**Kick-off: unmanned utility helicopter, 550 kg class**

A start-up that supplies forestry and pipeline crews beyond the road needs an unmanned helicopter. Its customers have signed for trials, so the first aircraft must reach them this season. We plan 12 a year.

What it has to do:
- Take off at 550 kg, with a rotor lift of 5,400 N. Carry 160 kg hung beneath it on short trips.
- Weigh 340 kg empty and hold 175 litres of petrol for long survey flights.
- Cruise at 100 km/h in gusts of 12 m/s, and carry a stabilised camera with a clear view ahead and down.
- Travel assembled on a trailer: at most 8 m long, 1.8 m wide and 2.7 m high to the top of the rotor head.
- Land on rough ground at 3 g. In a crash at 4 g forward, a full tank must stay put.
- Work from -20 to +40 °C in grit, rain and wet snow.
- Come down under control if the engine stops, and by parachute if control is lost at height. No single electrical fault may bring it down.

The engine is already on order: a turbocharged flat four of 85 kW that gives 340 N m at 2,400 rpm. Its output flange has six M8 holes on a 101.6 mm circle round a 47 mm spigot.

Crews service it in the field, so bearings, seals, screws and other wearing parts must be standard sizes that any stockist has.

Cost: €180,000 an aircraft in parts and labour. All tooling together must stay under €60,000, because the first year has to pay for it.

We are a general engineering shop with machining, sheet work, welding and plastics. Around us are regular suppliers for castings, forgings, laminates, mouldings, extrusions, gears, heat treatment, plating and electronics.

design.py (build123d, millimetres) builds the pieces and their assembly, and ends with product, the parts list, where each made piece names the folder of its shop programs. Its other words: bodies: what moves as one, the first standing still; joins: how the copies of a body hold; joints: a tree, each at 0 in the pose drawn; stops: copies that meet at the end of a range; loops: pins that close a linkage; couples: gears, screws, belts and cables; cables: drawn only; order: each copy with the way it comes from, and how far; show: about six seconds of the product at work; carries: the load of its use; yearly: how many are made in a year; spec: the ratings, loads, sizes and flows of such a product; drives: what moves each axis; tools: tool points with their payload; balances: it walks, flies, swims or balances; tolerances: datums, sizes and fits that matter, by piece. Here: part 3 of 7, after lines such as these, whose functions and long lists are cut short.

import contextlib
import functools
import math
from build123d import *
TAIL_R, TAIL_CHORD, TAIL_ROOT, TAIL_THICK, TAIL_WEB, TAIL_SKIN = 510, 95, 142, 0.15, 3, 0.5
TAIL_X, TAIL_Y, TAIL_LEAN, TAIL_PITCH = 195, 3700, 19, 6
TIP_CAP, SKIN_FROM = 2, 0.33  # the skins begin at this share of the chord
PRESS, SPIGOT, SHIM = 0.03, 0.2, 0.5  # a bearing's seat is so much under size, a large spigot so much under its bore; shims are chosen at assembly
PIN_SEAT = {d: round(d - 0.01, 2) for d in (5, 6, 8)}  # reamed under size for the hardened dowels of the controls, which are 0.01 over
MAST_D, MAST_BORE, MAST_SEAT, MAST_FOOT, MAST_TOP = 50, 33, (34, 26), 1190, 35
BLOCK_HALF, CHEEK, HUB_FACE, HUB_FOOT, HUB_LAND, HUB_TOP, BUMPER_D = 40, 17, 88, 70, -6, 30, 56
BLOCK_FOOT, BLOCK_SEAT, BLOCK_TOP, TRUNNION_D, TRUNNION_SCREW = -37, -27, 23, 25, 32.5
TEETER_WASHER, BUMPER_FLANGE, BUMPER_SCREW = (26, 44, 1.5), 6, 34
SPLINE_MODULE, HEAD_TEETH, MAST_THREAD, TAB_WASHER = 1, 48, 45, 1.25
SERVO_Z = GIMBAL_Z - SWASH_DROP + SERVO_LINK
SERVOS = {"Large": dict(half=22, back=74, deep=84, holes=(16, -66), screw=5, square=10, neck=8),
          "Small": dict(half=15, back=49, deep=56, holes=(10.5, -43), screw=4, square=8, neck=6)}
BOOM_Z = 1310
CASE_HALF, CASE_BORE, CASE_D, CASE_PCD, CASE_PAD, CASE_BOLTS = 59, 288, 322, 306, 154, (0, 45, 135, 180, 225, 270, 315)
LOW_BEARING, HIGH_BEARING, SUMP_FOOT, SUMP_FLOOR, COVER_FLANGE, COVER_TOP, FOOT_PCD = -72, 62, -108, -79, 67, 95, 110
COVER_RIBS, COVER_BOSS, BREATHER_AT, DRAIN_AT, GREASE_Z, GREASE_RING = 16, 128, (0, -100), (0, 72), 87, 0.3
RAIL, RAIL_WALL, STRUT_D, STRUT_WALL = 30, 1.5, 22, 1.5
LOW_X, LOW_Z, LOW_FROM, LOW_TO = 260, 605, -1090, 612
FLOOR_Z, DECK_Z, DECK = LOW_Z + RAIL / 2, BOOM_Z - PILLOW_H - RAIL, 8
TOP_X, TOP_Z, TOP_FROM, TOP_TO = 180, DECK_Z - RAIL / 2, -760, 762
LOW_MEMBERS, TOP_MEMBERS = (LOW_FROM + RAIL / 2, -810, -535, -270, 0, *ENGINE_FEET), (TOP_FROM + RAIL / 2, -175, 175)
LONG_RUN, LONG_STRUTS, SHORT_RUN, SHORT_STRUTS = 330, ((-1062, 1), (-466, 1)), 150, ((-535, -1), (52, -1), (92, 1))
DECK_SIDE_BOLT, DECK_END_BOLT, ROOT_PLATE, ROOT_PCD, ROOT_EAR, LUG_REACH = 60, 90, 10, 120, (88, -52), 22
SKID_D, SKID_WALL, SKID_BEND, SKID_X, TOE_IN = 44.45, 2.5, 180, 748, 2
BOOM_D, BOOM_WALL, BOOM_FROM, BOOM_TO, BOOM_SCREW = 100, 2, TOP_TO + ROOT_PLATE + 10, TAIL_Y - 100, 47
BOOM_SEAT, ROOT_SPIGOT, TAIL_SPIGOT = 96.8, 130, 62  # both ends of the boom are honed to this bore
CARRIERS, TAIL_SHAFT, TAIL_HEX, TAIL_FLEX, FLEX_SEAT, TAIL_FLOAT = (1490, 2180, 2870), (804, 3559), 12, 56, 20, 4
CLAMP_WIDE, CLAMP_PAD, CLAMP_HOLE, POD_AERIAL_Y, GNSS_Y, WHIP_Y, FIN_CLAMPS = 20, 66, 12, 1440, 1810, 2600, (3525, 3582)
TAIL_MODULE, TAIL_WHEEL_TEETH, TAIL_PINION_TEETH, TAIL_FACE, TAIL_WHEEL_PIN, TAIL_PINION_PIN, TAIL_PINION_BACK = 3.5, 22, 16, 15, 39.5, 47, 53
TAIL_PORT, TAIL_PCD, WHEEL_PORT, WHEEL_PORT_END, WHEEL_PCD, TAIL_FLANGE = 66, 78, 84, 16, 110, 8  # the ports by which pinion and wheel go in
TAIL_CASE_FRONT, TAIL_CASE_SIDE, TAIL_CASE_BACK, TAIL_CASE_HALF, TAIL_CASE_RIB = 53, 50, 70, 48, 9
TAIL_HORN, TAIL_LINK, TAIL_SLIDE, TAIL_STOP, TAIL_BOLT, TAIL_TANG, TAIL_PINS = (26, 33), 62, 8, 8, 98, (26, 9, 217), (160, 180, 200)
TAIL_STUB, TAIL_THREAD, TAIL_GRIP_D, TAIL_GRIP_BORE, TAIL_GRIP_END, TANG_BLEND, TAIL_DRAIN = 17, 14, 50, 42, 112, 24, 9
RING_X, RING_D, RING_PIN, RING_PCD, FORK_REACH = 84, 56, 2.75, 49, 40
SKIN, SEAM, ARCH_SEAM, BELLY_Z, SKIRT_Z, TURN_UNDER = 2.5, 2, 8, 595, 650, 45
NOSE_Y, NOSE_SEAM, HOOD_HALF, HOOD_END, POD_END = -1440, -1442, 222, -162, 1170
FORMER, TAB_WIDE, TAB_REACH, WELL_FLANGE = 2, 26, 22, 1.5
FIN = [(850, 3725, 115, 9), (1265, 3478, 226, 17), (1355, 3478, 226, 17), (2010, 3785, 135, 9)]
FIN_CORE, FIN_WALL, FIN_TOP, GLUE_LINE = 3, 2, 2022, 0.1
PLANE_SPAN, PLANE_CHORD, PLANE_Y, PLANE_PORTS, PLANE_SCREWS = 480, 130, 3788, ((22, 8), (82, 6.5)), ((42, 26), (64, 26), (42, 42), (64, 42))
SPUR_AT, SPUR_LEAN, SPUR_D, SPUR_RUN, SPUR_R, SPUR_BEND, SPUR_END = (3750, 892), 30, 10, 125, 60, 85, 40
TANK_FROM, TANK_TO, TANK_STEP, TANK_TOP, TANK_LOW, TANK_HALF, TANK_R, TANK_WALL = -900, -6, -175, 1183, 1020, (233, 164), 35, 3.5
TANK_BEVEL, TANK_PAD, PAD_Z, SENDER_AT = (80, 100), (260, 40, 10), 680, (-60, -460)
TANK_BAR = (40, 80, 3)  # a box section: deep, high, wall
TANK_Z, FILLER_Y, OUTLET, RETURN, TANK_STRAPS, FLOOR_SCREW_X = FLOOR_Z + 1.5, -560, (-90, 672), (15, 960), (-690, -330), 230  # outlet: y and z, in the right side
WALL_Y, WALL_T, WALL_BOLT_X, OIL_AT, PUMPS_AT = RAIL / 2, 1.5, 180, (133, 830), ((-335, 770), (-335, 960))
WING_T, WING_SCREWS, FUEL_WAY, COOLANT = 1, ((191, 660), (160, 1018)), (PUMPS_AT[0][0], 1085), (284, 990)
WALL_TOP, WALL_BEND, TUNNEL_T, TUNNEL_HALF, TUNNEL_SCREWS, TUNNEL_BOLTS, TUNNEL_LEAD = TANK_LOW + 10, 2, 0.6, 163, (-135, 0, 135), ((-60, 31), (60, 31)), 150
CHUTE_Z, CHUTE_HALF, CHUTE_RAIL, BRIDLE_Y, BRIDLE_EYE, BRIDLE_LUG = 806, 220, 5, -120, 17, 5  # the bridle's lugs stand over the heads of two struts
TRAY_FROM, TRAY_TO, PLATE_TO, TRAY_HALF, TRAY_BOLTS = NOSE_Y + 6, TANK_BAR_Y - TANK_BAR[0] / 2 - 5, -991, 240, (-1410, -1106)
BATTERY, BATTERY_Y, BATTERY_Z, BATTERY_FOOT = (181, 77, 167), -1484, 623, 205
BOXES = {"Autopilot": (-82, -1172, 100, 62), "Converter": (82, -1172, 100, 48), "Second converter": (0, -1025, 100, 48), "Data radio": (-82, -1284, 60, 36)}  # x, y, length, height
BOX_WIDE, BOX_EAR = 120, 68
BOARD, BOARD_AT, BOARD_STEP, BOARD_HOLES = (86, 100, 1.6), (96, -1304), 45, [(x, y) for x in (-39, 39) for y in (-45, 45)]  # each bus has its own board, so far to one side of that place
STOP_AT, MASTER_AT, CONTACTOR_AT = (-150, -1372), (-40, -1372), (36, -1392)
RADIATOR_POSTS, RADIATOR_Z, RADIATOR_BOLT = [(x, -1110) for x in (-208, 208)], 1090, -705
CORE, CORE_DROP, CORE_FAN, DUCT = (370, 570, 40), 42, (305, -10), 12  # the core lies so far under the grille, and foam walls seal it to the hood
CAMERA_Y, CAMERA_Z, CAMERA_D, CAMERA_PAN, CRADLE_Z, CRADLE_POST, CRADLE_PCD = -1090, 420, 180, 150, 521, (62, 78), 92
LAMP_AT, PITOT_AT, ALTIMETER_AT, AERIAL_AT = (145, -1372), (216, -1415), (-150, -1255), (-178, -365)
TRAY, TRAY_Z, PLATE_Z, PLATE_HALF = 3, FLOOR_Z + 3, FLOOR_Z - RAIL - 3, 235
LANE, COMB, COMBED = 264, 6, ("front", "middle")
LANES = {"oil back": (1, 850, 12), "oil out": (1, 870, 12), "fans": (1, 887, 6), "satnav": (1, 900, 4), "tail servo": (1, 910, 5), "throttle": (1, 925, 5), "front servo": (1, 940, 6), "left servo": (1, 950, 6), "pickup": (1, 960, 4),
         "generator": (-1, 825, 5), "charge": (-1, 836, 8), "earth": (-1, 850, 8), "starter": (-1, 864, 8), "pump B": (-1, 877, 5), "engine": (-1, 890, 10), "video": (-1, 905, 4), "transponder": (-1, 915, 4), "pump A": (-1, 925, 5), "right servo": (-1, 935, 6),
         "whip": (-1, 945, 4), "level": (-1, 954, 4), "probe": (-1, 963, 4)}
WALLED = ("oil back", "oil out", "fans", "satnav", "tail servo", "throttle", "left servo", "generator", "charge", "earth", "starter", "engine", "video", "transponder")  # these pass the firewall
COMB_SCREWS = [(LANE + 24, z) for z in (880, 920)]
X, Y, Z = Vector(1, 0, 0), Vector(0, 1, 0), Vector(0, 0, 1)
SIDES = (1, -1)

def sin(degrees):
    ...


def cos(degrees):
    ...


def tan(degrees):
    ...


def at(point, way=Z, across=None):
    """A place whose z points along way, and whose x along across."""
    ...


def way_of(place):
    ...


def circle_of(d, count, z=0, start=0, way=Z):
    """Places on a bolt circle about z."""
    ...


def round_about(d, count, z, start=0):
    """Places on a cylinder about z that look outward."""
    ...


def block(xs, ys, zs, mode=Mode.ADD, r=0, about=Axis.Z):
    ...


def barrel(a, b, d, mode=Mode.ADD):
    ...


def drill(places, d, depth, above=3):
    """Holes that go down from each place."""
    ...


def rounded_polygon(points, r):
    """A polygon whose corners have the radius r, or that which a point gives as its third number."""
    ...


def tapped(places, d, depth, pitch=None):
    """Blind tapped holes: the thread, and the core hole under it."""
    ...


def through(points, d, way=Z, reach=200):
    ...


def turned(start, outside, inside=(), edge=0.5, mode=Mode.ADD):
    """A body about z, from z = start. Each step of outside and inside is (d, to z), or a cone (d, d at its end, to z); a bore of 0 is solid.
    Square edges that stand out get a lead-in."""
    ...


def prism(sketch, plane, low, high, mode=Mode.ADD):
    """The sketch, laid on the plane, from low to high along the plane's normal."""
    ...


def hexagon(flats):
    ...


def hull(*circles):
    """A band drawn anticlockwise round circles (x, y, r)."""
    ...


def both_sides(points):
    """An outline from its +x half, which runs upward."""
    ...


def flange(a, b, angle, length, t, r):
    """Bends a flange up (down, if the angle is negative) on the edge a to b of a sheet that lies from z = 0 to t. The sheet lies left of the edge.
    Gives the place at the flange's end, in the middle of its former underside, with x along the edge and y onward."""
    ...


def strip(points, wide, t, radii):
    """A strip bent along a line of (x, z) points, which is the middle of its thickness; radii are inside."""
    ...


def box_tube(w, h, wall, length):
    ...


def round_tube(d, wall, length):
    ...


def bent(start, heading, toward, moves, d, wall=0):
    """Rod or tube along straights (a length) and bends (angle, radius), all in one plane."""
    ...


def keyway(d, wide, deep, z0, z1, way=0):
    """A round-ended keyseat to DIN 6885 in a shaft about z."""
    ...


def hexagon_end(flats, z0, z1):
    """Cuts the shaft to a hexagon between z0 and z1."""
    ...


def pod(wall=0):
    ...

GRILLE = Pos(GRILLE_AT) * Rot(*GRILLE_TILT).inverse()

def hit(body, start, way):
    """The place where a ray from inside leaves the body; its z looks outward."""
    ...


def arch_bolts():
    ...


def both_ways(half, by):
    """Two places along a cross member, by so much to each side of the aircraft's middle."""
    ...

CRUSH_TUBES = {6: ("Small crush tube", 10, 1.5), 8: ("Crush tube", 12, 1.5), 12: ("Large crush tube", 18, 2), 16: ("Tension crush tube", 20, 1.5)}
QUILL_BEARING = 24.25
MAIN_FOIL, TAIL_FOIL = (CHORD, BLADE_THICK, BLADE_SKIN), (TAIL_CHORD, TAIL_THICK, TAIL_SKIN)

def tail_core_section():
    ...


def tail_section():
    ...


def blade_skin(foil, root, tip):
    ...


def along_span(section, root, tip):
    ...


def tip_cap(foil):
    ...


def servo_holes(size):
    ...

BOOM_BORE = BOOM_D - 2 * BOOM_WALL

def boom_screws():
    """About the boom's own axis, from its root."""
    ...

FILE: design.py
def make_boom():
    with BuildPart() as boom:
        length = BOOM_TO - BOOM_FROM
        turned(0, [(BOOM_D, length)], [(BOOM_SEAT, ROOT_SPIGOT + 2), (BOOM_BORE, length - TAIL_SPIGOT - 2), (BOOM_SEAT, length)], edge=0)
        drill(boom_screws(), 6.2, 5)
    return boom.part


def make_boom_socket():
    with BuildPart() as socket:
        turned(-10, [(140, 0), (BOOM_SEAT - 0.1, ROOT_SPIGOT)], [(80, ROOT_SPIGOT)])
        drill(circle_of(ROOT_PCD, 6), 9, 10)
        drill(round_about(BOOM_SEAT, 6, BOOM_SCREW, 30), 6, 12)
    return socket.part


def make_tail_shaft():
    length = TAIL_SHAFT[1] - TAIL_SHAFT[0] - 2 * (TAIL_FLEX - FLEX_SEAT)
    with BuildPart() as shaft:
        round_tube(20, 3, length)
        through([(0, 0, FLEX_SEAT / 2), (0, 0, length - FLEX_SEAT / 2)], 6, X)
    return shaft.part


@functools.cache
def make_bearing_sleeve():
    """Slides along the tail shaft with its bearing, and is bonded in its place."""
    with BuildPart() as sleeve:
        turned(-16, [(29, -6), (25.01, 7)], [(20.15, 7)])
    return sleeve.part


@functools.cache
def make_tail_coupling():
    """Slides on its greased hexagon as the boom grows and bends."""
    with BuildPart() as coupling:
        turned(-30, [(28, 0), (19.97, FLEX_SEAT)], [(TAIL_HEX, 0), (14.2, FLEX_SEAT)])
        prism(hexagon(TAIL_HEX + 0.1), Plane.XY, -30, 0, Mode.SUBTRACT)
        through([(0, 0, FLEX_SEAT / 2)], 6, X)
    return coupling.part


@functools.cache
def make_bearing_carrier():
    """Sits in the boom on an O-ring, which takes up the tube's scatter and keeps it from turning."""
    with BuildPart() as carrier:
        turned(-9, [(BOOM_BORE - 1, -3.25), (BOOM_BORE - 8, 3.25), (BOOM_BORE - 1, 9)], [(41, -6), (47 - PRESS, 9)])
        drill(circle_of(68, 6, 9, 90), 14, 18)
    return carrier.part


@functools.cache
def make_boom_clamp():
    with BuildPart() as clamp:
        with BuildSketch() as outline:
            Circle(BOOM_D / 2 + 5)
            RectangleRounded(2 * CLAMP_PAD, 42, 3)
            with Locations((0, -60)):
                RectangleRounded(24, 22, 3)
            fillet([v for v in outline.vertices() if abs(math.hypot(v.X, v.Y) - BOOM_D / 2 - 5) < 0.01], 6.5)
            Circle(BOOM_D / 2, mode=Mode.SUBTRACT)
            with Locations((0, -60)):
                Rectangle(2, 30, mode=Mode.SUBTRACT)
        extrude(amount=CLAMP_WIDE)
        drill([at((k * CLAMP_PAD, j * CLAMP_HOLE, CLAMP_WIDE / 2), X * k) for k in SIDES for j in SIDES], 8, 22)
        drill([at((12, -63, CLAMP_WIDE / 2), X)], 6.6, 12)
        drill([at((-12, -63, CLAMP_WIDE / 2), -X)], 6, 12)
    return clamp.part


def make_tail_housing():
    """Plugs the boom's end and carries the tail gearbox's input shaft."""
    end, front, half = BOOM_TO - TAIL_Y, -TAIL_CASE_FRONT, TAIL_CASE_HALF
    with BuildPart() as housing:
        turned(end - TAIL_SPIGOT, [(BOOM_SEAT - 0.1, end), (BOOM_D, end + 6), (BOOM_D, 70, end + 21), (70, front - TAIL_FLANGE), (WHEEL_PCD + 12, front), (WHEEL_PORT - 0.05, front + 5)],
               [(83, end + 2), (42 - PRESS, end + 14), (35, front - 7), (42 - PRESS, front + 5)])
        prism(Face(Wire.make_circle(WHEEL_PCD), [Wire.make_rect(2 * half, 2 * half)]), Plane.XY, front - TAIL_FLANGE, front, Mode.SUBTRACT)
        drill(circle_of(WHEEL_PCD, 4, front, 45), 5.5, TAIL_FLANGE)
        drill(round_about(BOOM_SEAT, 6, end - BOOM_SCREW, 30), 6, 10)
    return housing.part


def make_tail_input_spacer():
    """Between the inner rings of the input shaft's bearings, so that the nut's force passes by their balls. The oil seal runs on it."""
    length = TAIL_Y - BOOM_TO - TAIL_CASE_FRONT - 21
    with BuildPart() as spacer:
        turned(0, [(25, length)], [(20.05, length)], edge=0.3)
    return spacer.part


def make_tail_input_shaft():
    seat, nut = 5 - TAIL_CASE_FRONT, BOOM_TO - TAIL_Y + 2
    with BuildPart() as shaft:
        turned(TAIL_SHAFT[1] + TAIL_FLOAT - TAIL_Y, [(13.7, nut - 9), (16, nut), (13.8, nut + 2.5), (20, seat), (26, seat + 2), (14.99, -23)])
        hexagon_end(TAIL_HEX, TAIL_SHAFT[1] - TAIL_Y, nut - 9)
        through([(0, 0, -TAIL_WHEEL_PIN)], 5, X)
    return shaft.part


TAIL_CASE = at((0, TAIL_Y, BOOM_Z), X, Y)


def tail_servo_screws():
    return [at((-24, -TAIL_CASE_HALF, k * 31), -Y) for k in SIDES]


def make_tail_gearcase():
    """z is the output shaft's axis, and the boom lies toward -x."""
    half, back, seat = TAIL_CASE_HALF, -TAIL_CASE_BACK, -TAIL_PINION_BACK - BEARINGS["6202"][2]
    with BuildPart() as case:
        prism(rounded_polygon([(-TAIL_CASE_FRONT, -half, 3), (half, -half, 30), (half, half, 30), (-TAIL_CASE_FRONT, half, 3)], 0), Plane.XY, back + TAIL_CASE_RIB, TAIL_CASE_SIDE)
        block((-24, 40), (-22, 22), (back, back + TAIL_CASE_RIB), r=8)  # the bearing's boss; the fin lies close beside the rest
        turned(seat - 2, [(28, seat), (35 - PRESS, -TAIL_PINION_BACK), (TAIL_PORT, TAIL_CASE_SIDE)], edge=0, mode=Mode.SUBTRACT)
        drill([at((-TAIL_CASE_FRONT, 0, 0), -X)], WHEEL_PORT - 0.01, TAIL_CASE_FRONT + WHEEL_PORT_END)
        tapped(circle_of(TAIL_PCD, 4, TAIL_CASE_SIDE, 45), 5, 10)
        tapped([at((0, 0, 0), -X, Y) * p for p in circle_of(WHEEL_PCD, 4, TAIL_CASE_FRONT, 45)], 5, 14)
        drill([at((half, 0, 8), X), at((0, half, 8), Y)], 16, 20)
        drill([at((TAIL_DRAIN, -half, 8), -Y)], 8, 16)
        tapped(tail_servo_screws(), 6, 10)
    return case.part


def make_tail_gear_cover():
    with BuildPart() as cover:
        turned(TAIL_CASE_SIDE - 5, [(TAIL_PORT - 0.05, TAIL_CASE_SIDE), (TAIL_PCD + 12, TAIL_CASE_SIDE + TAIL_FLANGE), (54, 66)], [(42 - PRESS, TAIL_CASE_SIDE + 7), (35, 66)])
        drill(circle_of(TAIL_PCD, 4, TAIL_CASE_SIDE + TAIL_FLANGE, 45), 5.5, TAIL_FLANGE)
    return cover.part


def make_tail_output_shaft():
    with BuildPart() as shaft:
        turned(-TAIL_PINION_BACK - 10.5, [(14.99, -28.6), (20, TAIL_CASE_SIDE - 9), (26, TAIL_CASE_SIDE - 5), (20, 66), (19.96, TAIL_X + 14)])
        through([(0, 0, -TAIL_PINION_PIN)], 5, X)
        through([(0, 0, TAIL_X)], PIN_SEAT[8], Y)
        drill([at((0, 0, TAIL_X + 14))], 6, 14)  # a set screw locks the teeter pin
        keyway(20, 6, 2.7, 102, 130, SLIDER_TURN + 90)
    return shaft.part


# ---------------------------------------------------------------- tail rotor
SLIDER_TURN, SLIDER_R = -math.degrees(math.atan2(TAIL_HORN[1], TAIL_HORN[0])), math.hypot(*TAIL_HORN)
TAIL_HUB, TAIL_HUB_HIGH, TAIL_THRUST, TAIL_NUT, TAIL_COLLAR, TAIL_SEAL = 18, 11, 52, 63, 6, 3
TAIL_LUG = (TAIL_HORN[0] + 7, TAIL_HORN[0] + 19)  # outboard of the link's ball and its spacer


def make_pitch_slider():
    arm, head = SLIDER_R - 7, TAIL_X - TAIL_LINK
    with BuildPart() as slider:
        turned(RING_X - 7.6, [(30, RING_X - 5.1), (28.6, RING_X - 3.5), (30, RING_X + 3.5), (33.5, head - 6), (2 * arm + 2, head + 6)], [(20, head + 6)], edge=0.3)
        prism(Face(Wire.make_circle(50), [rounded_polygon(both_sides([(8, -18, 8), (arm, -5.5), (arm, 5.5), (8, 18, 8)]), 0).face().outer_wire()]), Plane.XY, head - 6, head + 7, Mode.SUBTRACT)
        block((-3.02, 3.02), (0, 11.4), (0, TAIL_X), Mode.SUBTRACT)
        tapped(round_about(2 * arm, 2, head), 5, 12)
    return slider.part

def ring_screws(z):
    return circle_of(RING_PCD, 3, z, 0, -Z)


def make_pitch_ring():
    """The fork's lower pin stands in a hole and keeps the ring from turning; the upper one has a slot."""
    with BuildPart() as ring:
        turned(-3.5, [(RING_D, 9)], [(42 - PRESS, 3.5), (38, 9)], edge=0.3)
        drill([at((0, -RING_D / 2, RING_PIN), -Y)], 5.7, 4.5)
        prism(hull((-2, RING_PIN, 2.85), (0, RING_PIN, 2.85)), Plane.XZ, -RING_D, 4.5 - RING_D / 2, Mode.SUBTRACT)
        tapped(ring_screws(-3.5), 3, 8)
    return ring.part


@functools.cache
def make_small_spacer():
    with BuildPart() as spacer:
        turned(0, [(7.6, 3)], [(5.1, 3)], edge=0.2)
    return spacer.part


def make_tail_hub():
    """Built about the span, z; the shaft passes along y and the teeter pin along x. Each nut clamps its collar against the stub's shoulder, and leaves the grip free."""
    slot = (9.98 + TAIL_HUB_HIGH * sin(TAIL_STOP)) / cos(TAIL_STOP) - 10.03
    arm = [(TAIL_STUB - 0.03, TAIL_NUT), (TAIL_THREAD - 2.2, TAIL_NUT + 2.5), (TAIL_THREAD, TAIL_NUT + 21)]
    with BuildPart() as hub:
        turned(-arm[2][1], [(arm[2][0], -arm[1][1]), (arm[1][0], -arm[0][1]), (arm[0][0], -TAIL_HUB), (43, TAIL_HUB), *arm], edge=0.2)
        block((-TAIL_HUB, TAIL_HUB), (-TAIL_HUB_HIGH, TAIL_HUB_HIGH), (-80, 80), Mode.INTERSECT)
        prism(hull((0, -slot, 10.03), (0, slot, 10.03)), Plane.XZ, -20, 20, Mode.SUBTRACT)
        through([(0, 0, 0)], 10, X)
    return hub.part


@functools.cache
def make_thrust_collar():
    """Its spigot reaches back over the stub, and centres the thrust bearing."""
    with BuildPart() as collar:
        turned(-6, [(THRUSTS["81105"][0] - 0.03, 0), (TAIL_GRIP_BORE - 2, TAIL_COLLAR)], [(TAIL_STUB + 0.05, 0), (TAIL_THREAD + 0.1, TAIL_COLLAR)], edge=0.1)
    return collar.part


def tail_grease_plug():
    return Rot(0, 0, TAIL_PITCH) * at((0, TAIL_GRIP_D / 2, TAIL_NUT + 13), Y)


@functools.cache
def make_tail_grip():
    """Filled with grease between its seal and the blade's root. The link's screw lies along the span, so that a change of pitch turns the ball in its eye and doesn't tilt it."""
    arm, (low, high), start = TAIL_HORN[1], TAIL_LUG, TAIL_HUB + 0.1
    with BuildPart() as grip:
        turned(start, [(30, low), (2 * arm + 14, high), (TAIL_GRIP_D, TAIL_GRIP_END)], [(TAIL_STUB + 6, start + TAIL_SEAL), (TAIL_STUB + 2, TAIL_THRUST), (TAIL_GRIP_BORE, TAIL_GRIP_END)], edge=0.3)
        prism(Face(Wire.make_circle(50), [hull((0, 0, TAIL_GRIP_D / 2 + 0.5), (arm, 0, 6)).outer_wire()]), Plane.XY, low, high, Mode.SUBTRACT)
        through([(arm, 0, 0)], 5)
        through([(0, 0, TAIL_BOLT)], 8.05, Vector(cos(TAIL_PITCH), sin(TAIL_PITCH), 0))
        drill([tail_grease_plug()], 5, 6)
    return grip.part


@functools.cache
def make_tail_blade_root():
    """The tang grows out of the flange in wide blends, with no corner where the blade's pull and flapping are greatest."""
    (wide, thick, end), neck = TAIL_TANG, TAIL_ROOT - 2 - TANG_BLEND
    with BuildPart() as root:
        revolve(Plane.XZ * rounded_polygon([(0, TAIL_GRIP_END), (TAIL_GRIP_D / 2, TAIL_GRIP_END), (TAIL_GRIP_D / 2, neck), (wide / 2, neck + 18, 15), (wide / 2, end), (0, end)], 0), Axis.Z)
        turned(TAIL_NUT + 23, [(TAIL_GRIP_BORE - 0.05, TAIL_GRIP_END + 1)])
        for k in SIDES:
            prism(rounded_polygon([(k * thick / 2, neck, TANG_BLEND), (k * thick / 2, end + 1), (k * 40, end + 1), (k * 40, neck)], 0), Plane.YZ, -30, 30, Mode.SUBTRACT)
        through([(0, 0, TAIL_BOLT)], 8.05, X)
        through([(0, 0, z) for z in TAIL_PINS], 6, Y)
    return root.part


@functools.cache
def make_tail_spar():
    with BuildPart() as spar:
        prism(tail_section(), Plane.YZ, TAIL_ROOT, TAIL_R - TIP_CAP)
        through([(x, 0, 0) for x in TAIL_PINS], 6)
    return spar.part


@functools.cache
def make_tail_skin():
    return blade_skin(TAIL_FOIL, TAIL_ROOT, TAIL_R)


@functools.cache
def make_tail_core():
    return along_span(tail_core_section(), TAIL_ROOT, TAIL_R)


@functools.cache
def make_tail_tip_cap():
    return tip_cap(TAIL_FOIL)


FORK_RISE = TAIL_CASE_HALF + 4  # from the servo's face to the output shaft
TAIL_SERVO = at((RING_X + RING_PIN, TAIL_Y - FORK_REACH, BOOM_Z - FORK_RISE), Z, X)


def make_tail_servo_bracket():
    inboard, aft = -RING_X - RING_PIN - 42, FORK_REACH - 12
    with BuildPart() as bracket:
        prism(rounded_polygon([(inboard, aft), (inboard, -4, 6), (-50, -4, 20), (-25, -76, 6), (25, -76, 6), (25, aft)], 0), Plane.XY, 0, 4)
        flange((25, aft), (inboard, aft), -90, 20, 4, 5)
        through([(0, 0, 0)], 28)
        through(servo_holes("Large"), 5.5)
        through([(TAIL_SERVO.inverse() * TAIL_CASE * p).position for p in tail_servo_screws()], 6.6)
    return bracket.part


def fork_pins():
    return [at((0, FORK_REACH, FORK_RISE + k * (RING_D / 2 + 0.5)), Z * k) for k in SIDES]


def make_pitch_fork():
    """Stands on the servo's square, and pushes the pitch ring at its top and its bottom."""
    foot, top, tip, gap = SERVOS["Large"]["neck"], 2 * FORK_RISE - SERVOS["Large"]["neck"], FORK_REACH + 8, RING_D / 2 + 0.5
    with BuildPart() as fork:
        prism(rounded_polygon([(-10, foot), (tip, foot, 2), (tip, FORK_RISE - gap), (9, FORK_RISE - gap, 6.5), (9, FORK_RISE + gap, 6.5), (tip, FORK_RISE + gap), (tip, top, 2), (-10, top, 2)], 0), Plane.YZ, -10, 10)
        block((-5.02, 5.02), (-5.02, 5.02), (foot, foot + 8), Mode.SUBTRACT)
        turned(foot, [(10, foot + 11), (10, 4, foot + 12.8)], edge=0, mode=Mode.SUBTRACT)
        through([(0, 0, 0)], 6)
        through([(0, FORK_REACH, 0)], 8)
    return fork.part


# ---------------------------------------------------------------- fin and tailplane
# These are built with x aft, y up and z toward the left side
def fin_bolts():
    return [(y, BOOM_Z + k * CLAMP_HOLE) for y in FIN_CLAMPS for k in SIDES]


def spur_path():
    return Vector(*SPUR_AT, FIN_CORE / 2), Vector(sin(SPUR_LEAN), -cos(SPUR_LEAN), 0), Vector(cos(SPUR_LEAN), sin(SPUR_LEAN), 0), [SPUR_RUN, (SPUR_BEND, SPUR_R), SPUR_END]


def make_fin_core():
    (top, lead, chord, _), bend = FIN[-1], FIN_TOP - 6
    start, heading, across, _ = spur_path()
    with BuildPart() as core:
        prism(rounded_polygon([*[(y + c, z) for z, y, c, _ in FIN], (lead + chord, bend), (lead, bend), *[(y, z) for z, y, _, _ in FIN[::-1]]], 0), Plane.XY, 0, FIN_CORE)
        flange((lead + chord, bend), (lead, bend), 90, 48, FIN_CORE, 3)
        for (z0, y0, c0, _), (z1, y1, c1, _), spans in ((*FIN[:2], [(0.24, 0.56), (0.62, 0.92)]), (*FIN[2:], [(0.06, 0.32), (0.36, 0.62), (0.66, 0.92)])):
            spot = lambda f, back: (y0 + (y1 - y0) * f + ((c0 + (c1 - c0) * f - 42) if back else 32), z0 + (z1 - z0) * f)
            for a, b in spans:
                prism(rounded_polygon([spot(a, 0), spot(a, 1), spot(b, 1), spot(b, 0)], 12), Plane.XY, 0, FIN_CORE, Mode.SUBTRACT)
        prism(rounded_polygon([tuple(start + heading * s + across * (k * SPUR_D / 2))[:2] for s, k in ((0, -1), (80, -1), (80, 1), (0, 1))], 0), Plane.XY, 0, FIN_CORE, Mode.SUBTRACT)
        through(fin_bolts(), 9)
        drill([at((PLANE_Y + y, FIN_TOP, x), Y) for y, x in PLANE_SCREWS], 4.5, 4)
    return core.part


@functools.cache
def fin_body(wall=0):
    """One side of the fin, run on a little under its rim and past its ends."""
    def section(z, lead, chord, half):
        spot = lambda x, h: Vector(lead + x, z, h)
        high, fall = half - wall, half / (0.38 * chord)
        nose, flat, knee = spot(wall * 1.2 - 1, -5), spot(0.15 * chord, high), spot(0.62 * chord, high)
        aft = spot(0.72 * chord, high - fall * 0.1 * chord)
        end = spot(0.62 * chord + (high + 5) / fall, -5)
        return Wire([Edge.make_bezier(nose, spot(wall * 1.15, high), flat), Edge.make_line(flat, spot(0.52 * chord, high)), Edge.make_bezier(spot(0.52 * chord, high), knee, aft), Edge.make_line(aft, end), Edge.make_line(end, nose)])

    beyond = lambda a, b: [p + (p - q) * 8 / abs(a[0] - b[0]) for p, q in zip(a, b)]
    return Solid.make_loft([section(*row) for row in (beyond(*FIN[:2]), *FIN[1:3], beyond(FIN[3], FIN[2]))], ruled=True)


@functools.cache
def make_left_fin_skin():
    with BuildPart() as skin:
        block((3400, 4000), (FIN[0][0], FIN[-1][0]), (GLUE_LINE, 30))
        add(fin_body(), mode=Mode.INTERSECT)
        add(fin_body(FIN_WALL), mode=Mode.SUBTRACT)
        through(fin_bolts(), 9)
    return skin.part


def make_right_fin_skin():
    return mirror(make_left_fin_skin(), Plane.XY)


@functools.cache
def make_fin_spacer():
    with BuildPart() as spacer:
        turned(0, [(16, FIN[1][3] - FIN_WALL)], [(9, FIN[1][3] - FIN_WALL)], edge=0.3)
    return spacer.part


def make_tail_spur():
    with BuildPart() as spur:
        bent(*spur_path(), SPUR_D)
    return spur.part


def plane_section():
    with BuildSketch() as section:
        with BuildLine():
            top = Spline((3, 2), (0, 6), (6, 12), (24, 16.5), (50, 17), (90, 11), (PLANE_CHORD, 1.8))
            Polyline(top @ 1, (PLANE_CHORD, 0), (10, 0), top @ 0)
        make_face()
        with BuildLine():
            roof = Spline((28, 15), (50, 15.1), (76, 11.6))
            Polyline(roof @ 1, (76, 2), (28, 2), roof @ 0)
        make_face(mode=Mode.SUBTRACT)
        Polygon((88, 2), (116, 2), (116, 3.2), (88, 9.3), align=None, mode=Mode.SUBTRACT)
        Polygon((4, 4.5), (16, 2.2), (16, 13), (8, 10.6), align=None, mode=Mode.SUBTRACT)
        with Locations(*PLANE_PORTS):
            Circle(1.7, mode=Mode.SUBTRACT)
    return section.sketch.face()


def make_tailplane():
    section = plane_section()
    with BuildPart() as plane:
        prism(section, Plane.XY, -PLANE_SPAN / 2, PLANE_SPAN / 2)
        drill([at((y, 0, x), -Y) for y, x in PLANE_SCREWS], 3.4, 3)
    return plane.part


@functools.cache
def make_tip_plate():
    with BuildPart() as plate:
        prism(rounded_polygon([(-22, 8, 14), (70, -58, 30), (150, -58, 12), (168, 8, 40), (186, 70, 12), (80, 70, 30)], 0), Plane.XY, 0, 2)
        through(PLANE_PORTS, 4.5)
    return plate.part


# ---------------------------------------------------------------- fuel tank, firewall and the equipment's trays
FILLER_D, FILLER_HIGH, FILLER_STOP, STRAP = 68, 19, 20, 0.8  # the filler's tube ends so far under the tank's roof, at 175 litres


def tank_body(wall=0):
    """175 litres, between the frame's struts; it steps down under the swashplate, and is bevelled under the radiator's fan."""
    bevel = math.degrees(math.atan2(*TANK_BEVEL[::-1]))
    lean = wall * math.hypot(1, (TANK_HALF[0] - TANK_HALF[1]) / (TANK_TOP - TANK_Z))
    side = [(TANK_FROM + wall, TANK_Z + wall), (TANK_TO - wall, TANK_Z + wall), (TANK_TO - wall, TANK_LOW - wall), (TANK_STEP - wall, TANK_LOW - wall), (TANK_STEP - wall, TANK_TOP - wall),
            (TANK_FROM + TANK_BEVEL[0] + wall * tan(bevel / 2), TANK_TOP - wall), (TANK_FROM + wall, TANK_TOP - TANK_BEVEL[1] - wall * tan(45 - bevel / 2))]
    radii = [TANK_R + 1 - wall] * 3 + [TANK_R + 1 + wall] + [TANK_R + 1 - wall] * 3
    with BuildPart() as body:
        prism(rounded_polygon([(*p, r) for p, r in zip(side, radii)], 0), Plane.YZ, -300, 300)
        prism(rounded_polygon(both_sides([(tank_half(z) - lean, z) for z in (TANK_Z - 10, TANK_TOP + 10)]), 0), Plane.XZ, -20, 1000, Mode.INTERSECT)
        fillet([e for face in body.faces().sort_by(Axis.X)[::len(body.faces()) - 1] for e in face.edges()], TANK_R - 5 - wall)
        barrel((0, FILLER_Y, TANK_TOP - 10), (0, FILLER_Y, TANK_TOP + FILLER_HIGH - wall), FILLER_D - 2 * wall)
        root, rim = body.edges().filter_by(lambda e: e.geom_type == GeomType.CIRCLE and e.is_closed).sort_by(Axis.Z)
        fillet(root, 6 + wall)
        fillet(rim, 7 - wall)
    return body.part


def tank_half(z):
    return TANK_HALF[0] + (TANK_HALF[1] - TANK_HALF[0]) * (z - TANK_Z) / (TANK_TOP - TANK_Z)


def tank_outlet():
    return at((-tank_half(OUTLET[1]), *OUTLET), (TANK_Z - TANK_TOP, 0, TANK_HALF[0] - TANK_HALF[1]), Z)


def make_fuel_tank():
    with BuildPart() as tank:
        add(tank_body())
        add(tank_body(TANK_WALL), mode=Mode.SUBTRACT)
        drill([at((0, FILLER_Y, TANK_TOP + FILLER_HIGH))], 44, 8)
        drill([tank_outlet(), at((RETURN[0], TANK_TO, RETURN[1]), Y), at((*SENDER_AT, TANK_TOP))], 16, 8)
    return tank.part


@functools.cache
def make_tank_pad():
    """At both ends and under both straps; it takes up the moulding's scatter and its swelling."""
    wide, high, thick = TANK_PAD
    with BuildPart() as pad:
        block((-wide / 2, wide / 2), (-high / 2, high / 2), (0, thick), r=4)
    return pad.part


def floor_screws():
    return [(k * FLOOR_SCREW_X, y) for k in SIDES for y in LOW_MEMBERS[1:4]]


def strap_bolts():
    return [(k * LOW_X, y) for k in SIDES for y in TANK_STRAPS]


def make_tank_floor():
    edge, notch, thick, end = LOW_X - RAIL / 2 - 2, TANK_HALF[0] - 6, TANK_Z - FLOOR_Z, TANK_TO + TANK_PAD[2] - 2
    notches = [p for y in TANK_STRAPS for p in ((edge, y - 14, 3), (notch, y - 14, 3), (notch, y + 14, 3), (edge, y + 14, 3))]
    with BuildPart() as floor:
        prism(rounded_polygon(both_sides([(edge, TANK_FROM, 6), *notches, (edge, end, 6)]), 0), Plane.XY, 0, thick)
        flange((135, end), (-135, end), 90, 80, thick, 2)
        through(floor_screws(), 4.5)
    return floor.part


@functools.cache
def make_tank_strap():
    foot, top = FLOOR_Z + STRAP / 2, TANK_TOP + TANK_PAD[2] + STRAP / 2
    with BuildPart() as strap:
        strip(both_sides([(LOW_X + 12, foot), (tank_half(foot) + 0.5, foot), (tank_half(top) + 0.5, top)]), 24, STRAP, [2, TANK_R - 5, TANK_R - 5, 2])
        drill([at((k * LOW_X, 0, FLOOR_Z + STRAP)) for k in SIDES], 6.6, 2)
    return strap.part


def make_tank_bar():
    """Lies across both lower longerons, and holds the full tank against 4 g forward."""
    (deep, high, wall), half = TANK_BAR, LOW_X + RAIL / 2
    bolts = both_ways(LOW_X + RAIL, LOW_X)
    with BuildPart() as bar:
        box_tube(deep, high, wall, 2 * half)
        drill([at((0, high / 2, z), Y) for z in bolts], 12.1, wall + 1)
        drill([at((0, -high / 2, z), -Y) for z in bolts], 8.5, wall + 1)
    return bar.part


@functools.cache
def make_bar_sleeve():
    with BuildPart() as sleeve:
        round_tube(*CRUSH_TUBES[8][1:], TANK_BAR[1] - TANK_BAR[2])
    return sleeve.part


def oil_tank_screws():
    return [(OIL_AT[0], OIL_AT[1] + k * 70) for k in SIDES]


def pump_screws():
    return [(x, z + k * 30) for x, z in PUMPS_AT for k in SIDES]


TUNNEL_FLOOR, TUNNEL_BACK = WALL_TOP + WALL_BEND + WALL_T, TOP_MEMBERS[2] + RAIL / 2
TUNNEL = at((0, TUNNEL_BACK + TUNNEL_T, 0), -Y, X)


def make_firewall():
    half, knee = 204, TANK_LOW - 180
    with BuildPart() as wall:
        prism(rounded_polygon(both_sides([(half, LOW_Z - 14), (half, knee), (172, WALL_TOP)]), 0), Plane.XY, 0, WALL_T)
        flange((half, FLOOR_Z + 10), (half, knee - 10), -90, 14, WALL_T, WALL_BEND)
        flange((-half, knee - 10), (-half, FLOOR_Z + 10), -90, 14, WALL_T, WALL_BEND)
        flange((162, WALL_TOP), (-162, WALL_TOP), -90, 22, WALL_T, WALL_BEND)
        through([(k * WALL_BOLT_X, LOW_Z) for k in SIDES] + oil_tank_screws() + [(k * x, z) for k in SIDES for x, z in WING_SCREWS], 6.6)
        drill([at((x, TUNNEL_FLOOR, WALL_Y + WALL_T - y), Y) for x, y in TUNNEL_BOLTS], 4.5, WALL_T + 1)
        through([RETURN], 20)
    return wall.part


def tunnel_lead():
    """Where the left servo's lead goes in."""
    return at((TUNNEL_HALF + 2 * TUNNEL_T, TUNNEL_LEAD, SERVO_Z - SERVOS["Large"]["back"] / 2), X)


def make_firewall_tunnel():
    """Carries the firewall on round the swashplate and its servos, up to the gearbox's deck. Its seams are closed with fireproof sealant"""
    half, foot, top, reach = TUNNEL_HALF, TUNNEL_FLOOR + 2 * TUNNEL_T, TOP_Z - RAIL / 2 - 1, TUNNEL_BACK - WALL_Y - TUNNEL_T - 0.5
    with BuildPart() as tunnel:
        prism(rounded_polygon(both_sides([(half, foot), (half, TOP_Z + 8, 4)]), 0), Plane.XY, 0, TUNNEL_T)
        flange((0.5 - half, foot), (half - 0.5, foot), 90, reach, TUNNEL_T, TUNNEL_T)
        flange((half, foot + 0.5), (half, top), 90, reach, TUNNEL_T, TUNNEL_T)
        flange((-half, top), (-half, foot + 0.5), 90, reach, TUNNEL_T, TUNNEL_T)
        through([(x, TOP_Z) for x in TUNNEL_SCREWS], 4.5)
        drill([TUNNEL.inverse() * at((x, y, TUNNEL_FLOOR), -Z) for x, y in TUNNEL_BOLTS], 4.5, 2)
        drill([TUNNEL.inverse() * tunnel_lead()], 10, 2)
    return tunnel.part


def make_return_seal():
    """Its bore is stretched over the union."""
    with BuildPart() as seal:
        turned(0, [(44, 3)], [(12, 3)], edge=0)
    return seal.part


def strut_way(y, side=1):
    """The two ends, as x and z, of the slot through which a strut of the frame crosses the plane at y."""
    foot, lean = SHORT_STRUTS[1]
    middle = (y - foot) * lean / SHORT_RUN
    return [(round(side * (LOW_X + (TOP_X - LOW_X) * share), 1), round(FLOOR_Z + (TOP_Z - RAIL / 2 - FLOOR_Z) * share)) for share in (middle - 0.067, middle + 0.067)]


def strut_notch(y, side, toward):
    """That slot, open toward x."""
    (x0, z0), (x1, z1) = strut_way(y, side)
    corners = [(x0, z0), (x0 + toward, z0), (x1 + toward, z1), (x1, z1)]
    return hull(*[(x, z, STRUT_D / 2 + 1.5) for x, z in (corners if toward > 0 else corners[::-1])])


@functools.cache
def make_strut_seal():
    """Closes the notch by which a wing slides past the strut."""
    y = WALL_Y - WING_T - 1.5
    with BuildPart() as seal:
        block((190, LANE - 17), (704, 838), (0, 3), r=4)
        prism(strut_notch(y, 1, 60), Plane.XY, 0, 3, Mode.SUBTRACT)
    return seal.part


def walled_lanes(side):
    return [(z, d) for name, (k, z, d) in LANES.items() if k == side and name in WALLED]


def wing_bolts(side):
    return [spot for spot in arch_bolts() if spot[0] * side > 0]


def firewall_wing(side):
    """Carries the firewall on from the frame's struts and the gearbox to the shell. A bead of fireproof sealant closes the gaps round its edge"""
    rim = [hit(pod(SKIN + 6), (0, WALL_Y, z), X).position for z in (BELLY_Z, 650, *range(720, 1400, 60))]
    rail, top, case, cover = LOW_X + RAIL / 2 + 5, TOP_X + RAIL / 2 + 3, CASE_D / 2 + 3, BOOM_Z + COVER_FLANGE + 3
    inner = [(146, cover, 3), (case, cover, 3), (case, DECK_Z + DECK + 3, 3), (top, DECK_Z + DECK + 3, 3), (top, DECK_Z - RAIL - 3, 3), (TUNNEL_HALF - 3, DECK_Z - RAIL - 3, 3), (TUNNEL_HALF - 3, 1038, 3),
             (146, 1038, 3), (180, 840), (180, FLOOR_Z + 5, 3), (rail, FLOOR_Z + 5, 3), (rail, BELLY_Z, 3)]
    outline = [*((round(p.X), p.Z) for p in rim if p.X > top + 10), *((x, hit(pod(SKIN + 6), (x, WALL_Y, 900), Z).position.Z) for x in (top, 146)), *inner]
    lanes = walled_lanes(side)
    with BuildPart() as wing:
        prism(rounded_polygon([(side * p[0], *p[1:]) for p in outline], 0), Plane.XY, 0, WING_T)
        prism(strut_notch(WALL_Y - WING_T / 2, side, -80 * side), Plane.XY, 0, WING_T, Mode.SUBTRACT)
        prism(hull((side * LANE, min(lanes)[0], 9), (side * LANE, max(lanes)[0], 9)), Plane.XY, 0, WING_T, Mode.SUBTRACT)
        through([(side * COOLANT[0], COOLANT[1])], 28)
        through(wing_bolts(side) + [(side * x, z) for x, z in WING_SCREWS] + pump_screws() * (side < 0), 6.6)
        through([FUEL_WAY] * (side < 0), 18)
    return wing.part


def make_left_firewall_wing():
    return firewall_wing(1)


def make_right_firewall_wing():
    return firewall_wing(-1)


def wall_seal(side):
    """Each lead and hose is pushed through its own hole."""
    lanes = walled_lanes(side)
    with BuildPart() as seal:
        block(sorted((side * (LANE - 15), side * (COOLANT[0] + 21))), (min(lanes)[0] - 14, COOLANT[1] + 21), (0, 3), r=5)
        for z, d in lanes:
            through([(side * LANE, z)], d + 0.2)
        through([(side * COOLANT[0], COOLANT[1])], 22.2)
    return seal.part


def make_left_wall_seal():
    return wall_seal(1)


def make_right_wall_seal():
    return wall_seal(-1)


def tray_bolts():
    return [(k * DECK_END_BOLT, y) for k in SIDES for y in TRAY_BOLTS]


def box_screws():
    return [(x + k * BOX_EAR, y) for x, y, _, _ in BOXES.values() for k in SIDES] + [(CONTACTOR_AT[0] + k * 25, CONTACTOR_AT[1]) for k in SIDES]


def board_places():
    return [(BOARD_AT[0] + k * BOARD_STEP, BOARD_AT[1]) for k in (-1, 1)]


def board_posts():
    return [(a + x, b + y) for a, b in board_places() for x, y in BOARD_HOLES]


TRAY_WAYS = [(184, -1372), (-180, -1220), (0, -1105)]  # where cables go down to the lamp, the altimeter and the camera


def make_avionics_tray():
    with BuildPart() as tray:
        block((-TRAY_HALF, TRAY_HALF), (TRAY_FROM, TRAY_TO), (0, TRAY), r=12)
        through(tray_bolts() + RADIATOR_POSTS, 6.6)
        through(box_screws() + [(k * FLOOR_SCREW_X, LOW_MEMBERS[0]) for k in SIDES], 4.5)
        through(board_posts(), 4.2)
        through([STOP_AT, MASTER_AT], 22.3)
        through(TRAY_WAYS, 22)
    return tray.part


def make_battery_tray():
    """Bolted to the ends of the nose rails, inside the nose cap."""
    front, back = 2.8 - BATTERY[1] / 2, NOSE_Y - FORMER - BATTERY_Y - 2 * TRAY
    with BuildPart() as tray:
        block((-BATTERY_FOOT - 12, BATTERY_FOOT + 12), (front, back), (0, TRAY), r=6)
        flange((190, back), (-190, back), -90, 22, TRAY, TRAY)
        flange((-170, front), (170, front), 90, 20, TRAY, TRAY)
        through([(k * BATTERY_FOOT, 0) for k in SIDES], 6.6)
        drill([at((k * DECK_END_BOLT, back + 2 * TRAY, LOW_Z - BATTERY_Z + TRAY), Y) for k in SIDES], 9, TRAY + 1)
    return tray.part


def make_battery_strap():
    half, top = BATTERY[0] + 1.3, BATTERY[2] + 1
    with BuildPart() as strap:
        strip(both_sides([(BATTERY_FOOT + 12, 1), (half, 1), (half, top)]), 24, 2, [2, 2, 2, 2])
        drill([at((k * BATTERY_FOOT, 0, 2)) for k in SIDES], 6.6, 3)
    return strap.part


@functools.cache
def make_radiator_post():
    with BuildPart() as post:
        turned(0, [(14, RADIATOR_Z - TRAY_Z)])
        tapped([at((0, 0, RADIATOR_Z - TRAY_Z)), at((0, 0, 0), -Z)], 6, 14)
    return post.part


@functools.cache
def make_parachute_post():
    with BuildPart() as post:
        turned(0, [(20, CHUTE_Z - TRAY_Z)])
        tapped([at((0, 0, CHUTE_Z - TRAY_Z)), at((0, 0, 0), -Z)], 6, 16)
    return post.part


def duct_wall(place, half):
    """A foam wall on the radiator's rim, whose top follows the hood. The place has its x along the wall and its y up."""
    tops = []
    for k in range(7):
        spots = [(place * Pos(half * (1 - k / 3), 0, z)).position for z in (0, DUCT)]
        tops.append((half * (1 - k / 3), round(min((hit(pod(SKIN), spot, way_of(GRILLE)).position - spot).length for spot in spots), 1)))
    with BuildPart() as wall:
        prism(rounded_polygon([(-half, 0), (half, 0), *tops], 0), Plane.XY, 0, DUCT)
    return wall.part


def duct_side(k=1):
    return GRILLE * at((k * (CORE[0] - DUCT) / 2 - DUCT / 2, 0, -CORE_DROP), X, Y)


def duct_end(k):
    return GRILLE * at((0, k * (CORE[1] - DUCT) / 2 + DUCT / 2, -CORE_DROP), -Y, X)


@functools.cache
def make_duct_side():
    return duct_wall(duct_side(), CORE[1] / 2)


def make_duct_front():
    return duct_wall(duct_end(-1), CORE[0] / 2 - DUCT)


def make_duct_back():
    return duct_wall(duct_end(1), CORE[0] / 2 - DUCT)


def cradle_posts():
    return [(k * CRADLE_POST[0], CAMERA_Y + j * CRADLE_POST[1]) for k in SIDES for j in SIDES]


def altimeter_screws():
    return [(ALTIMETER_AT[0], ALTIMETER_AT[1] + k * 25) for k in SIDES]


def make_payload_plate():
    with BuildPart() as plate:
        prism(rounded_polygon(both_sides([(PLATE_HALF, TRAY_FROM), (PLATE_HALF, -1190), (115, CAMERA_Y), (90, PLATE_TO)]), 14), Plane.XY, 0, TRAY)
        through(tray_bolts() + cradle_posts() + [LAMP_AT, PITOT_AT], 6.6)
        through(altimeter_screws(), 4.5)
        through([STOP_AT, MASTER_AT], 62)
        through(TRAY_WAYS, 22)
        block((-58, 58), (-1315, -1190), (0, TRAY), Mode.SUBTRACT, r=14)
    return plate.part


def make_camera_cradle():
    x, y = (post + 12 for post in CRADLE_POST)
    with BuildPart() as cradle:
        block((-x, x), (-y, y), (0, TRAY), r=12)
        prism(hull((0, 0, 28), (0, 100, 28)), Plane.XY, 0, TRAY, Mode.SUBTRACT)
        through([(x, y - CAMERA_Y) for x, y in cradle_posts()], 6.6)
        drill(circle_of(CRADLE_PCD, 4, TRAY, 45), 4.5, TRAY)
    return cradle.part


CRADLE_SLEEVE = PLATE_Z - 20 - CRADLE_Z - TRAY


@functools.cache
def make_cradle_sleeve():
    with BuildPart() as sleeve:
        turned(0, [(12, CRADLE_SLEEVE)], [(6.5, CRADLE_SLEEVE)], edge=0.3)
    return sleeve.part


def loom_comb(side):
    """Each lead is pushed through a narrow mouth into its own hole."""
    lanes = [(z, d) for k, z, d in LANES.values() if k == side]
    with BuildPart() as comb:
        block(sorted((side * (LANE - 9), side * (LANE + 33))), (min(lanes)[0] - 12, max(lanes)[0] + 8), (0, COMB), r=3)
        for z, d in lanes:
            through([(side * LANE, z)], d + 0.2)
            block(sorted((0, side * LANE)), (z - 0.4 * d, z + 0.4 * d), (0, COMB), Mode.SUBTRACT)
        through([(side * x, z) for x, z in COMB_SCREWS], 4.5)
    return comb.part


@functools.cache
def make_left_loom_comb():
    return loom_comb(1)


@functools.cache
def make_right_loom_comb():
    return loom_comb(-1)


@functools.cache
def make_power_board():
    with BuildPart() as board:
        block((-BOARD[0] / 2, BOARD[0] / 2), (-BOARD[1] / 2, BOARD[1] / 2), (0, BOARD[2]))
        through(BOARD_HOLES, 3.2)
    return board.part


# ---------------------------------------------------------------- standard parts
FLATS = {4: 7, 5: 8, 6: 10, 8: 13, 10: 16, 12: 18, 14: 21, 16: 24}
WASHERS = {5: (5.3, 10, 1), 6: (6.4, 12, 1.6), 8: (8.4, 16, 1.6), 12: (13, 24, 2.5), 16: (17, 30, 3)}
BEARINGS = {"4905": (TRUNNION_D, 42, CHEEK), "6004": (20, 42, 12), "6202": (15, 35, 11), "6005": (25, 47, 12), "6806": (30, 42, 7), "1006": (30, 55, 13), "1008": (40, 68, 15), "6206": (30, 62, 16), "2206": (30, 62, 20), "6010": (50, 80, 16), "6820": (100, 125, 13)}
TAPERS = {"30210": (50, 90, 21.75, 20, 17), "32207": (35, 72, QUILL_BEARING, 23, 19)}  # bore, outside, width in all, of the inner ring, of the outer ring
THRUSTS = {"81208": (40, 68, 19), "81105": (25, TAIL_GRIP_BORE, TAIL_NUT - TAIL_THRUST)}
ROD_ENDS = {5: (11.11, 8, 16, 6, 27, 11), 6: (12.7, 9, 18, 6.75, 30, 12), 8: (15.88, 12, 24, 9, 42, 25)}  # ISO 12240-4: ball, its width, eye, its width, reach, thread
RING_NUTS = {25: (38, 7), 30: (45, 7), 35: (52, 8), 45: (65, 10)}


def socket(flats, low, high):
    prism(hexagon(flats), Plane.XY, low, high, Mode.SUBTRACT)


def hexagon_head(flats, low, high):
    with BuildPart() as head:
        turned(low, [(flats * 1.16, high)], edge=flats * 0.07)
        prism(hexagon(flats), Plane.XY, low, high, Mode.INTERSECT)
    return head.part


def shank(d, length):
    turned(-length, [(d - min(1.2, d / 4), d, min(0.6, d / 8) - length), (d, 0)], edge=0)


@functools.cache
def make_cap_screw(d, length):
    head = {3: 5.5, 4: 7, 5: 8.5, 6: 10, 8: 13}[d]
    with BuildPart() as screw:
        shank(d, length)
        turned(0, [(head, 0.9 * d), (head, head - 0.2 * d, d)], edge=0)
        socket({3: 2.5, 8: 6}.get(d, d - 1), 0.45 * d, d)
    return screw.part


@functools.cache
def make_button_screw(d, length):
    head, high = {4: 7.6, 5: 9.5, 6: 10.5}[d], 0.55 * d
    with BuildPart() as screw:
        shank(d, length)
        turned(0, [(head, 0.15 * high), (head, 0.85 * head, 0.55 * high), (0.85 * head, 0.5 * head, high)], edge=0)
        socket(d - 2, 0.4 * high, high)
    return screw.part


@functools.cache
def make_bolt(d, length):
    with BuildPart() as bolt:
        shank(d, length)
        add(hexagon_head(FLATS[d], 0, {6: 4, 8: 5.3, 12: 7.5, 16: 10}[d]))
    return bolt.part


@functools.cache
def make_tapping_screw(d, length):
    with BuildPart() as screw:
        turned(-length, [(0.8, d, 3.4 - length), (d, 0), (8, 2), (8, 5.2, 3.5)], edge=0)
        block((-2, 2), (-0.5, 0.5), (1.6, 4), Mode.SUBTRACT)
        block((-0.5, 0.5), (-2, 2), (1.6, 4), Mode.SUBTRACT)
    return screw.part


@functools.cache
def make_set_screw(d, length):
    with BuildPart() as screw:
        shank(d, length)
        socket(d / 2, -0.45 * d, 0)
    return screw.part


@functools.cache
def make_stud(d, length):
    with BuildPart() as stud:
        shank(d, length)
    return stud.part


@functools.cache
def make_dowel(d, length):
    with BuildPart() as pin:
        turned(0, [(d, length)], edge=0.1 * d)
    return pin.part


@functools.cache
def make_hard_dowel(d, length):
    return make_dowel(d + 0.01, length).moved(Location())


@functools.cache
def make_fitted_bolt(d, length):
    return make_bolt(d, length).moved(Location())


@functools.cache
def make_dog_screw():
    """z = 0 is the end of its thread."""
    with BuildPart() as screw:
        turned(-4, [(5.5, 0), (8, 8)], edge=0.3)
        socket(4, 4, 8)
    return screw.part


@functools.cache
def make_shim_ring(bore, d, thick):
    return ring(bore + 0.1, d - 0.2, thick)


@functools.cache
def make_carrier_ring():
    """As it sits in the boom, squeezed by a fifth."""
    return ring(BOOM_BORE - 8, BOOM_BORE + 0.1, 2.8, 1.2, -2.8)


@functools.cache
def make_lock_nut(d):
    steel, high = {4: (3.2, 5), 5: (4.7, 6.2), 6: (5.2, 7), 8: (6.8, 9.2), 10: (8.4, 11.4), 12: (10.8, 14.4), 16: (14.8, 19.6)}[d]
    with BuildPart() as nut:
        add(hexagon_head(FLATS[d], 0, steel))
        turned(steel, [(0.94 * FLATS[d], 0.8 * FLATS[d], high)], edge=0)
        through([(0, 0, 0)], d)
    return nut.part


@functools.cache
def make_metal_lock_nut():
    with BuildPart() as nut:
        add(hexagon_head(FLATS[TAIL_THREAD], 0, 11))
        turned(11, [(20, 17, 14)], edge=0)
        through([(0, 0, 0)], TAIL_THREAD)
    return nut.part


@functools.cache
def make_thin_nut(d):
    with BuildPart() as nut:
        add(hexagon_head(FLATS[d], 0, d / 2))
        through([(0, 0, 0)], d)
    return nut.part


@functools.cache
def make_fine_nut(d):
    return make_thin_nut(d).moved(Location())


def ring(bore, d, high, edge=0.0, start=0.0):
    with BuildPart() as piece:
        turned(start, [(d, high)], [(bore, high)], edge=edge)
    return piece.part


@functools.cache
def make_washer(d):
    return ring(*WASHERS[d])


@functools.cache
def make_large_washer(d):
    return ring(d + 0.3, 3 * d, 1)


@functools.cache
def make_standoff():
    return ring(3, 4.2, 8)

@functools.cache
def make_shoulder_screw(d, length):
    with BuildPart() as screw:
        turned(-11, [(6, -2.6), (4.6, 0), (d - 0.02, length), (13, length + 5.5)], edge=0.2)
        socket(4, length + 2.2, length + 5.5)
    return screw.part


@functools.cache
def make_thrust_washer():
    return ring(*TEETER_WASHER)


def make_tab_washer():
    return ring(MAST_THREAD + 0.2, 69, TAB_WASHER)


def make_spherical_washer():
    return ring(17, 30, 10, 1)


@functools.cache
def make_ring_nut(d):
    outside, high = RING_NUTS[d]
    with BuildPart() as nut:
        turned(0, [(outside - 6, outside, 1.7), (outside, high)], [(d, high)], edge=0)
        with PolarLocations(outside / 2, 4):
            Box(4, 5, 3 * high, mode=Mode.SUBTRACT)
    return nut.part


@functools.cache
def make_key(wide, high, length):
    with BuildPart() as key:
        prism(hull((0, wide / 2, wide / 2), (0, length - wide / 2, wide / 2)), Plane.YZ, 0, high)
    return key.part


def make_square_ended_key(wide, high, length):
    with BuildPart() as key:
        block((0, high), (-wide / 2, wide / 2), (0, length), r=0.4)
    return key.part


def make_circlip(d, thick):
    groove, outside = {100: (96.5, 108), 30: (28.6, 36)}[d]
    with BuildPart() as clip:
        turned(0, [(outside, thick)], [(groove, thick)], edge=0)
        block((0, outside), (-0.04 * d, 0.04 * d), (0, thick), Mode.SUBTRACT)
    return clip.part


def raceway(size, play=0.0):
    bore, d, wide = BEARINGS[size]
    land, ball = bore + 0.32 * (d - bore) + 2 * play, 0.25 * (d - bore)
    return [(land, wide / 3 - play), (land + ball, 2 * wide / 3 + play), (land, wide)]


@functools.cache
def make_inner_ring(size):
    bore, _, wide = BEARINGS[size]
    with BuildPart() as inner:
        turned(0, raceway(size), [(bore, wide)], edge=0)
    return inner.part


@functools.cache
def make_outer_ring(size):
    _, d, wide = BEARINGS[size]
    with BuildPart() as outer:
        turned(0, [(d, wide)], raceway(size, 0.1), edge=0.3)
    return outer.part


@functools.cache
def make_cone(size):
    bore, d, wide, inner, outer = TAPERS[size]
    race = lambda z: bore + (0.6 + 0.22 * z / outer) * (d - bore) - 0.1
    with BuildPart() as cone:
        turned(wide - inner, [(race(wide - inner), race(outer), outer), (bore + 0.3 * (d - bore), wide)], [(bore, wide)], edge=0.4)
    return cone.part


@functools.cache
def make_cup(size):
    bore, d, _, _, outer = TAPERS[size]
    with BuildPart() as cup:
        turned(0, [(d, outer)], [(bore + 0.6 * (d - bore), bore + 0.82 * (d - bore), outer)], edge=0.4)
    return cup.part


@functools.cache
def make_housing_washer(size):
    bore, d, high = THRUSTS[size]
    return ring(bore + 1, d, 0.7 * high, 0.3)


@functools.cache
def make_shaft_washer(size):
    bore, d, high = THRUSTS[size]
    return ring(bore, d - 0.6, high, 0.3, 0.7 * high + 0.02)


@functools.cache
def make_seal(bore, d, wide):
    with BuildPart() as seal:
        turned(0, [(d, wide)], [(bore, 2), (bore + 3, wide)], edge=0.4)
    return seal.part


@functools.cache
def make_bush(bore, d, length):
    return ring(bore + 0.02, d, length, 0.2)


@functools.cache
def make_flanged_bush(bore, d, length):
    collar, thick = {30: (42, 2), 8: (15, 1)}[bore]
    with BuildPart() as bush:
        turned(0, [(collar, thick), (d, length)], [(bore + 0.05, length)], edge=0.2)
    return bush.part


@functools.cache
def make_rod_end(d):
    """Its bore runs along y and its shank points down; M8 has a stud, the smaller ones are tapped."""
    ball, _, eye, wide, reach, thread = ROD_ENDS[d]
    with BuildPart() as body:
        barrel((0, -wide / 2, 0), (0, wide / 2, 0), eye)
        fillet(body.edges().filter_by(GeomType.CIRCLE), 0.15 * wide)
        if d == 8:
            barrel((0, 0, -reach), (0, 0, -ball / 2), d)
        else:
            turned(-reach, [(d + 4, -eye / 2 - 7), (d + 4, wide - 0.5, -eye / 2 - 3), (wide - 0.5, -ball / 2)], edge=0)
            add(hexagon_head(d + 5, -reach, 5 - reach))
            drill([at((0, 0, -reach), -Z)], d, thread)
        drill([at((0, k * wide / 2, 0), Y * k) for k in SIDES], 0.7 * ball + 0.3 * eye, 0.1 * wide)
        Sphere(ball / 2 + 0.03, mode=Mode.SUBTRACT)
    return body.part


@functools.cache
def make_rod_end_ball(d):
    ball, wide = ROD_ENDS[d][:2]
    with BuildPart() as piece:
        Sphere(ball / 2, rotation=(90, 0, 0))
        Box(ball, wide, ball, mode=Mode.INTERSECT)
        through([(0, 0, 0)], d, Y)
    return piece.part


@functools.cache
def make_grommet(hole):
    with BuildPart() as grommet:
        turned(-3, [(hole - 0.6, hole + 0.5, -2), (hole + 0.5, 0), (hole + 5, 1.5)], [(hole - 2.5, 1.5)], edge=0.3)
    return grommet.part


@functools.cache
def make_buffer(d, high):
    thread = 6
    with BuildPart() as buffer:
        turned(0, [(d, high), (thread, high + 2.5 * thread + 3)], [(thread, thread + 3), (0, high + 2.5 * thread + 3)])
    return buffer.part


@functools.cache
def make_well_nut():
    with BuildPart() as nut:
        turned(-15, [(10, -WELL_FLANGE), (14, 0)], [(5, 0)], edge=0.3)
    return nut.part


@functools.cache
def make_skid_plug():
    with BuildPart() as plug:
        turned(-18, [(SKID_D - 2 * SKID_WALL + 0.6, 0), (SKID_D + 1, 26)], [(30, 16), (0, 26)])
        fillet(plug.faces().sort_by(Axis.Z)[-1].edges(), 0.4)
        turned(26, [(SKID_D - 1, 34, 32), (34, 16, 35)], edge=0)
    return plug.part


@functools.cache
def make_oil_plug(d):
    with BuildPart() as plug:
        shank(d, 9)
        add(hexagon_head({16: 19, 8: 12}[d], 0, 7))
    return plug.part


def make_grease_nipple():
    with BuildPart() as nipple:
        shank(6, 5.5)
        add(hexagon_head(7, 0, 3))
        turned(3, [(4.5, 6), (4.5, 6.5, 7.5), (6.5, 4, 10.5)], edge=0)
    return nipple.part


def make_grease_ring():
    """Clamped under the cone; its lip runs on the cup's face and keeps the grease in."""
    _, _, wide, _, outer = TAPERS["30210"]
    lip = wide - outer - 0.02
    with BuildPart() as shield:
        turned(-GREASE_RING, [(80, 87, lip)], [(MAST_D + 0.1, 0), (79.4, 86, lip)], edge=0)
    return shield.part


def make_oil_probe():
    with BuildPart() as probe:
        shank(16, 9)
        barrel((0, 0, -19), (0, 0, -9), 6)
        add(hexagon_head(19, 0, 7))
        turned(7, [(12, 22)])
    return probe.part


@functools.cache
def make_sight_glass():
    with BuildPart() as glass:
        add(make_oil_plug(16))
        drill([at((0, 0, 7))], 12, 2)
    return glass.part


@functools.cache
def make_breather():
    with BuildPart() as breather:
        add(make_oil_plug(16))
        turned(7, [(10, 9), (18, 14)])
    return breather.part
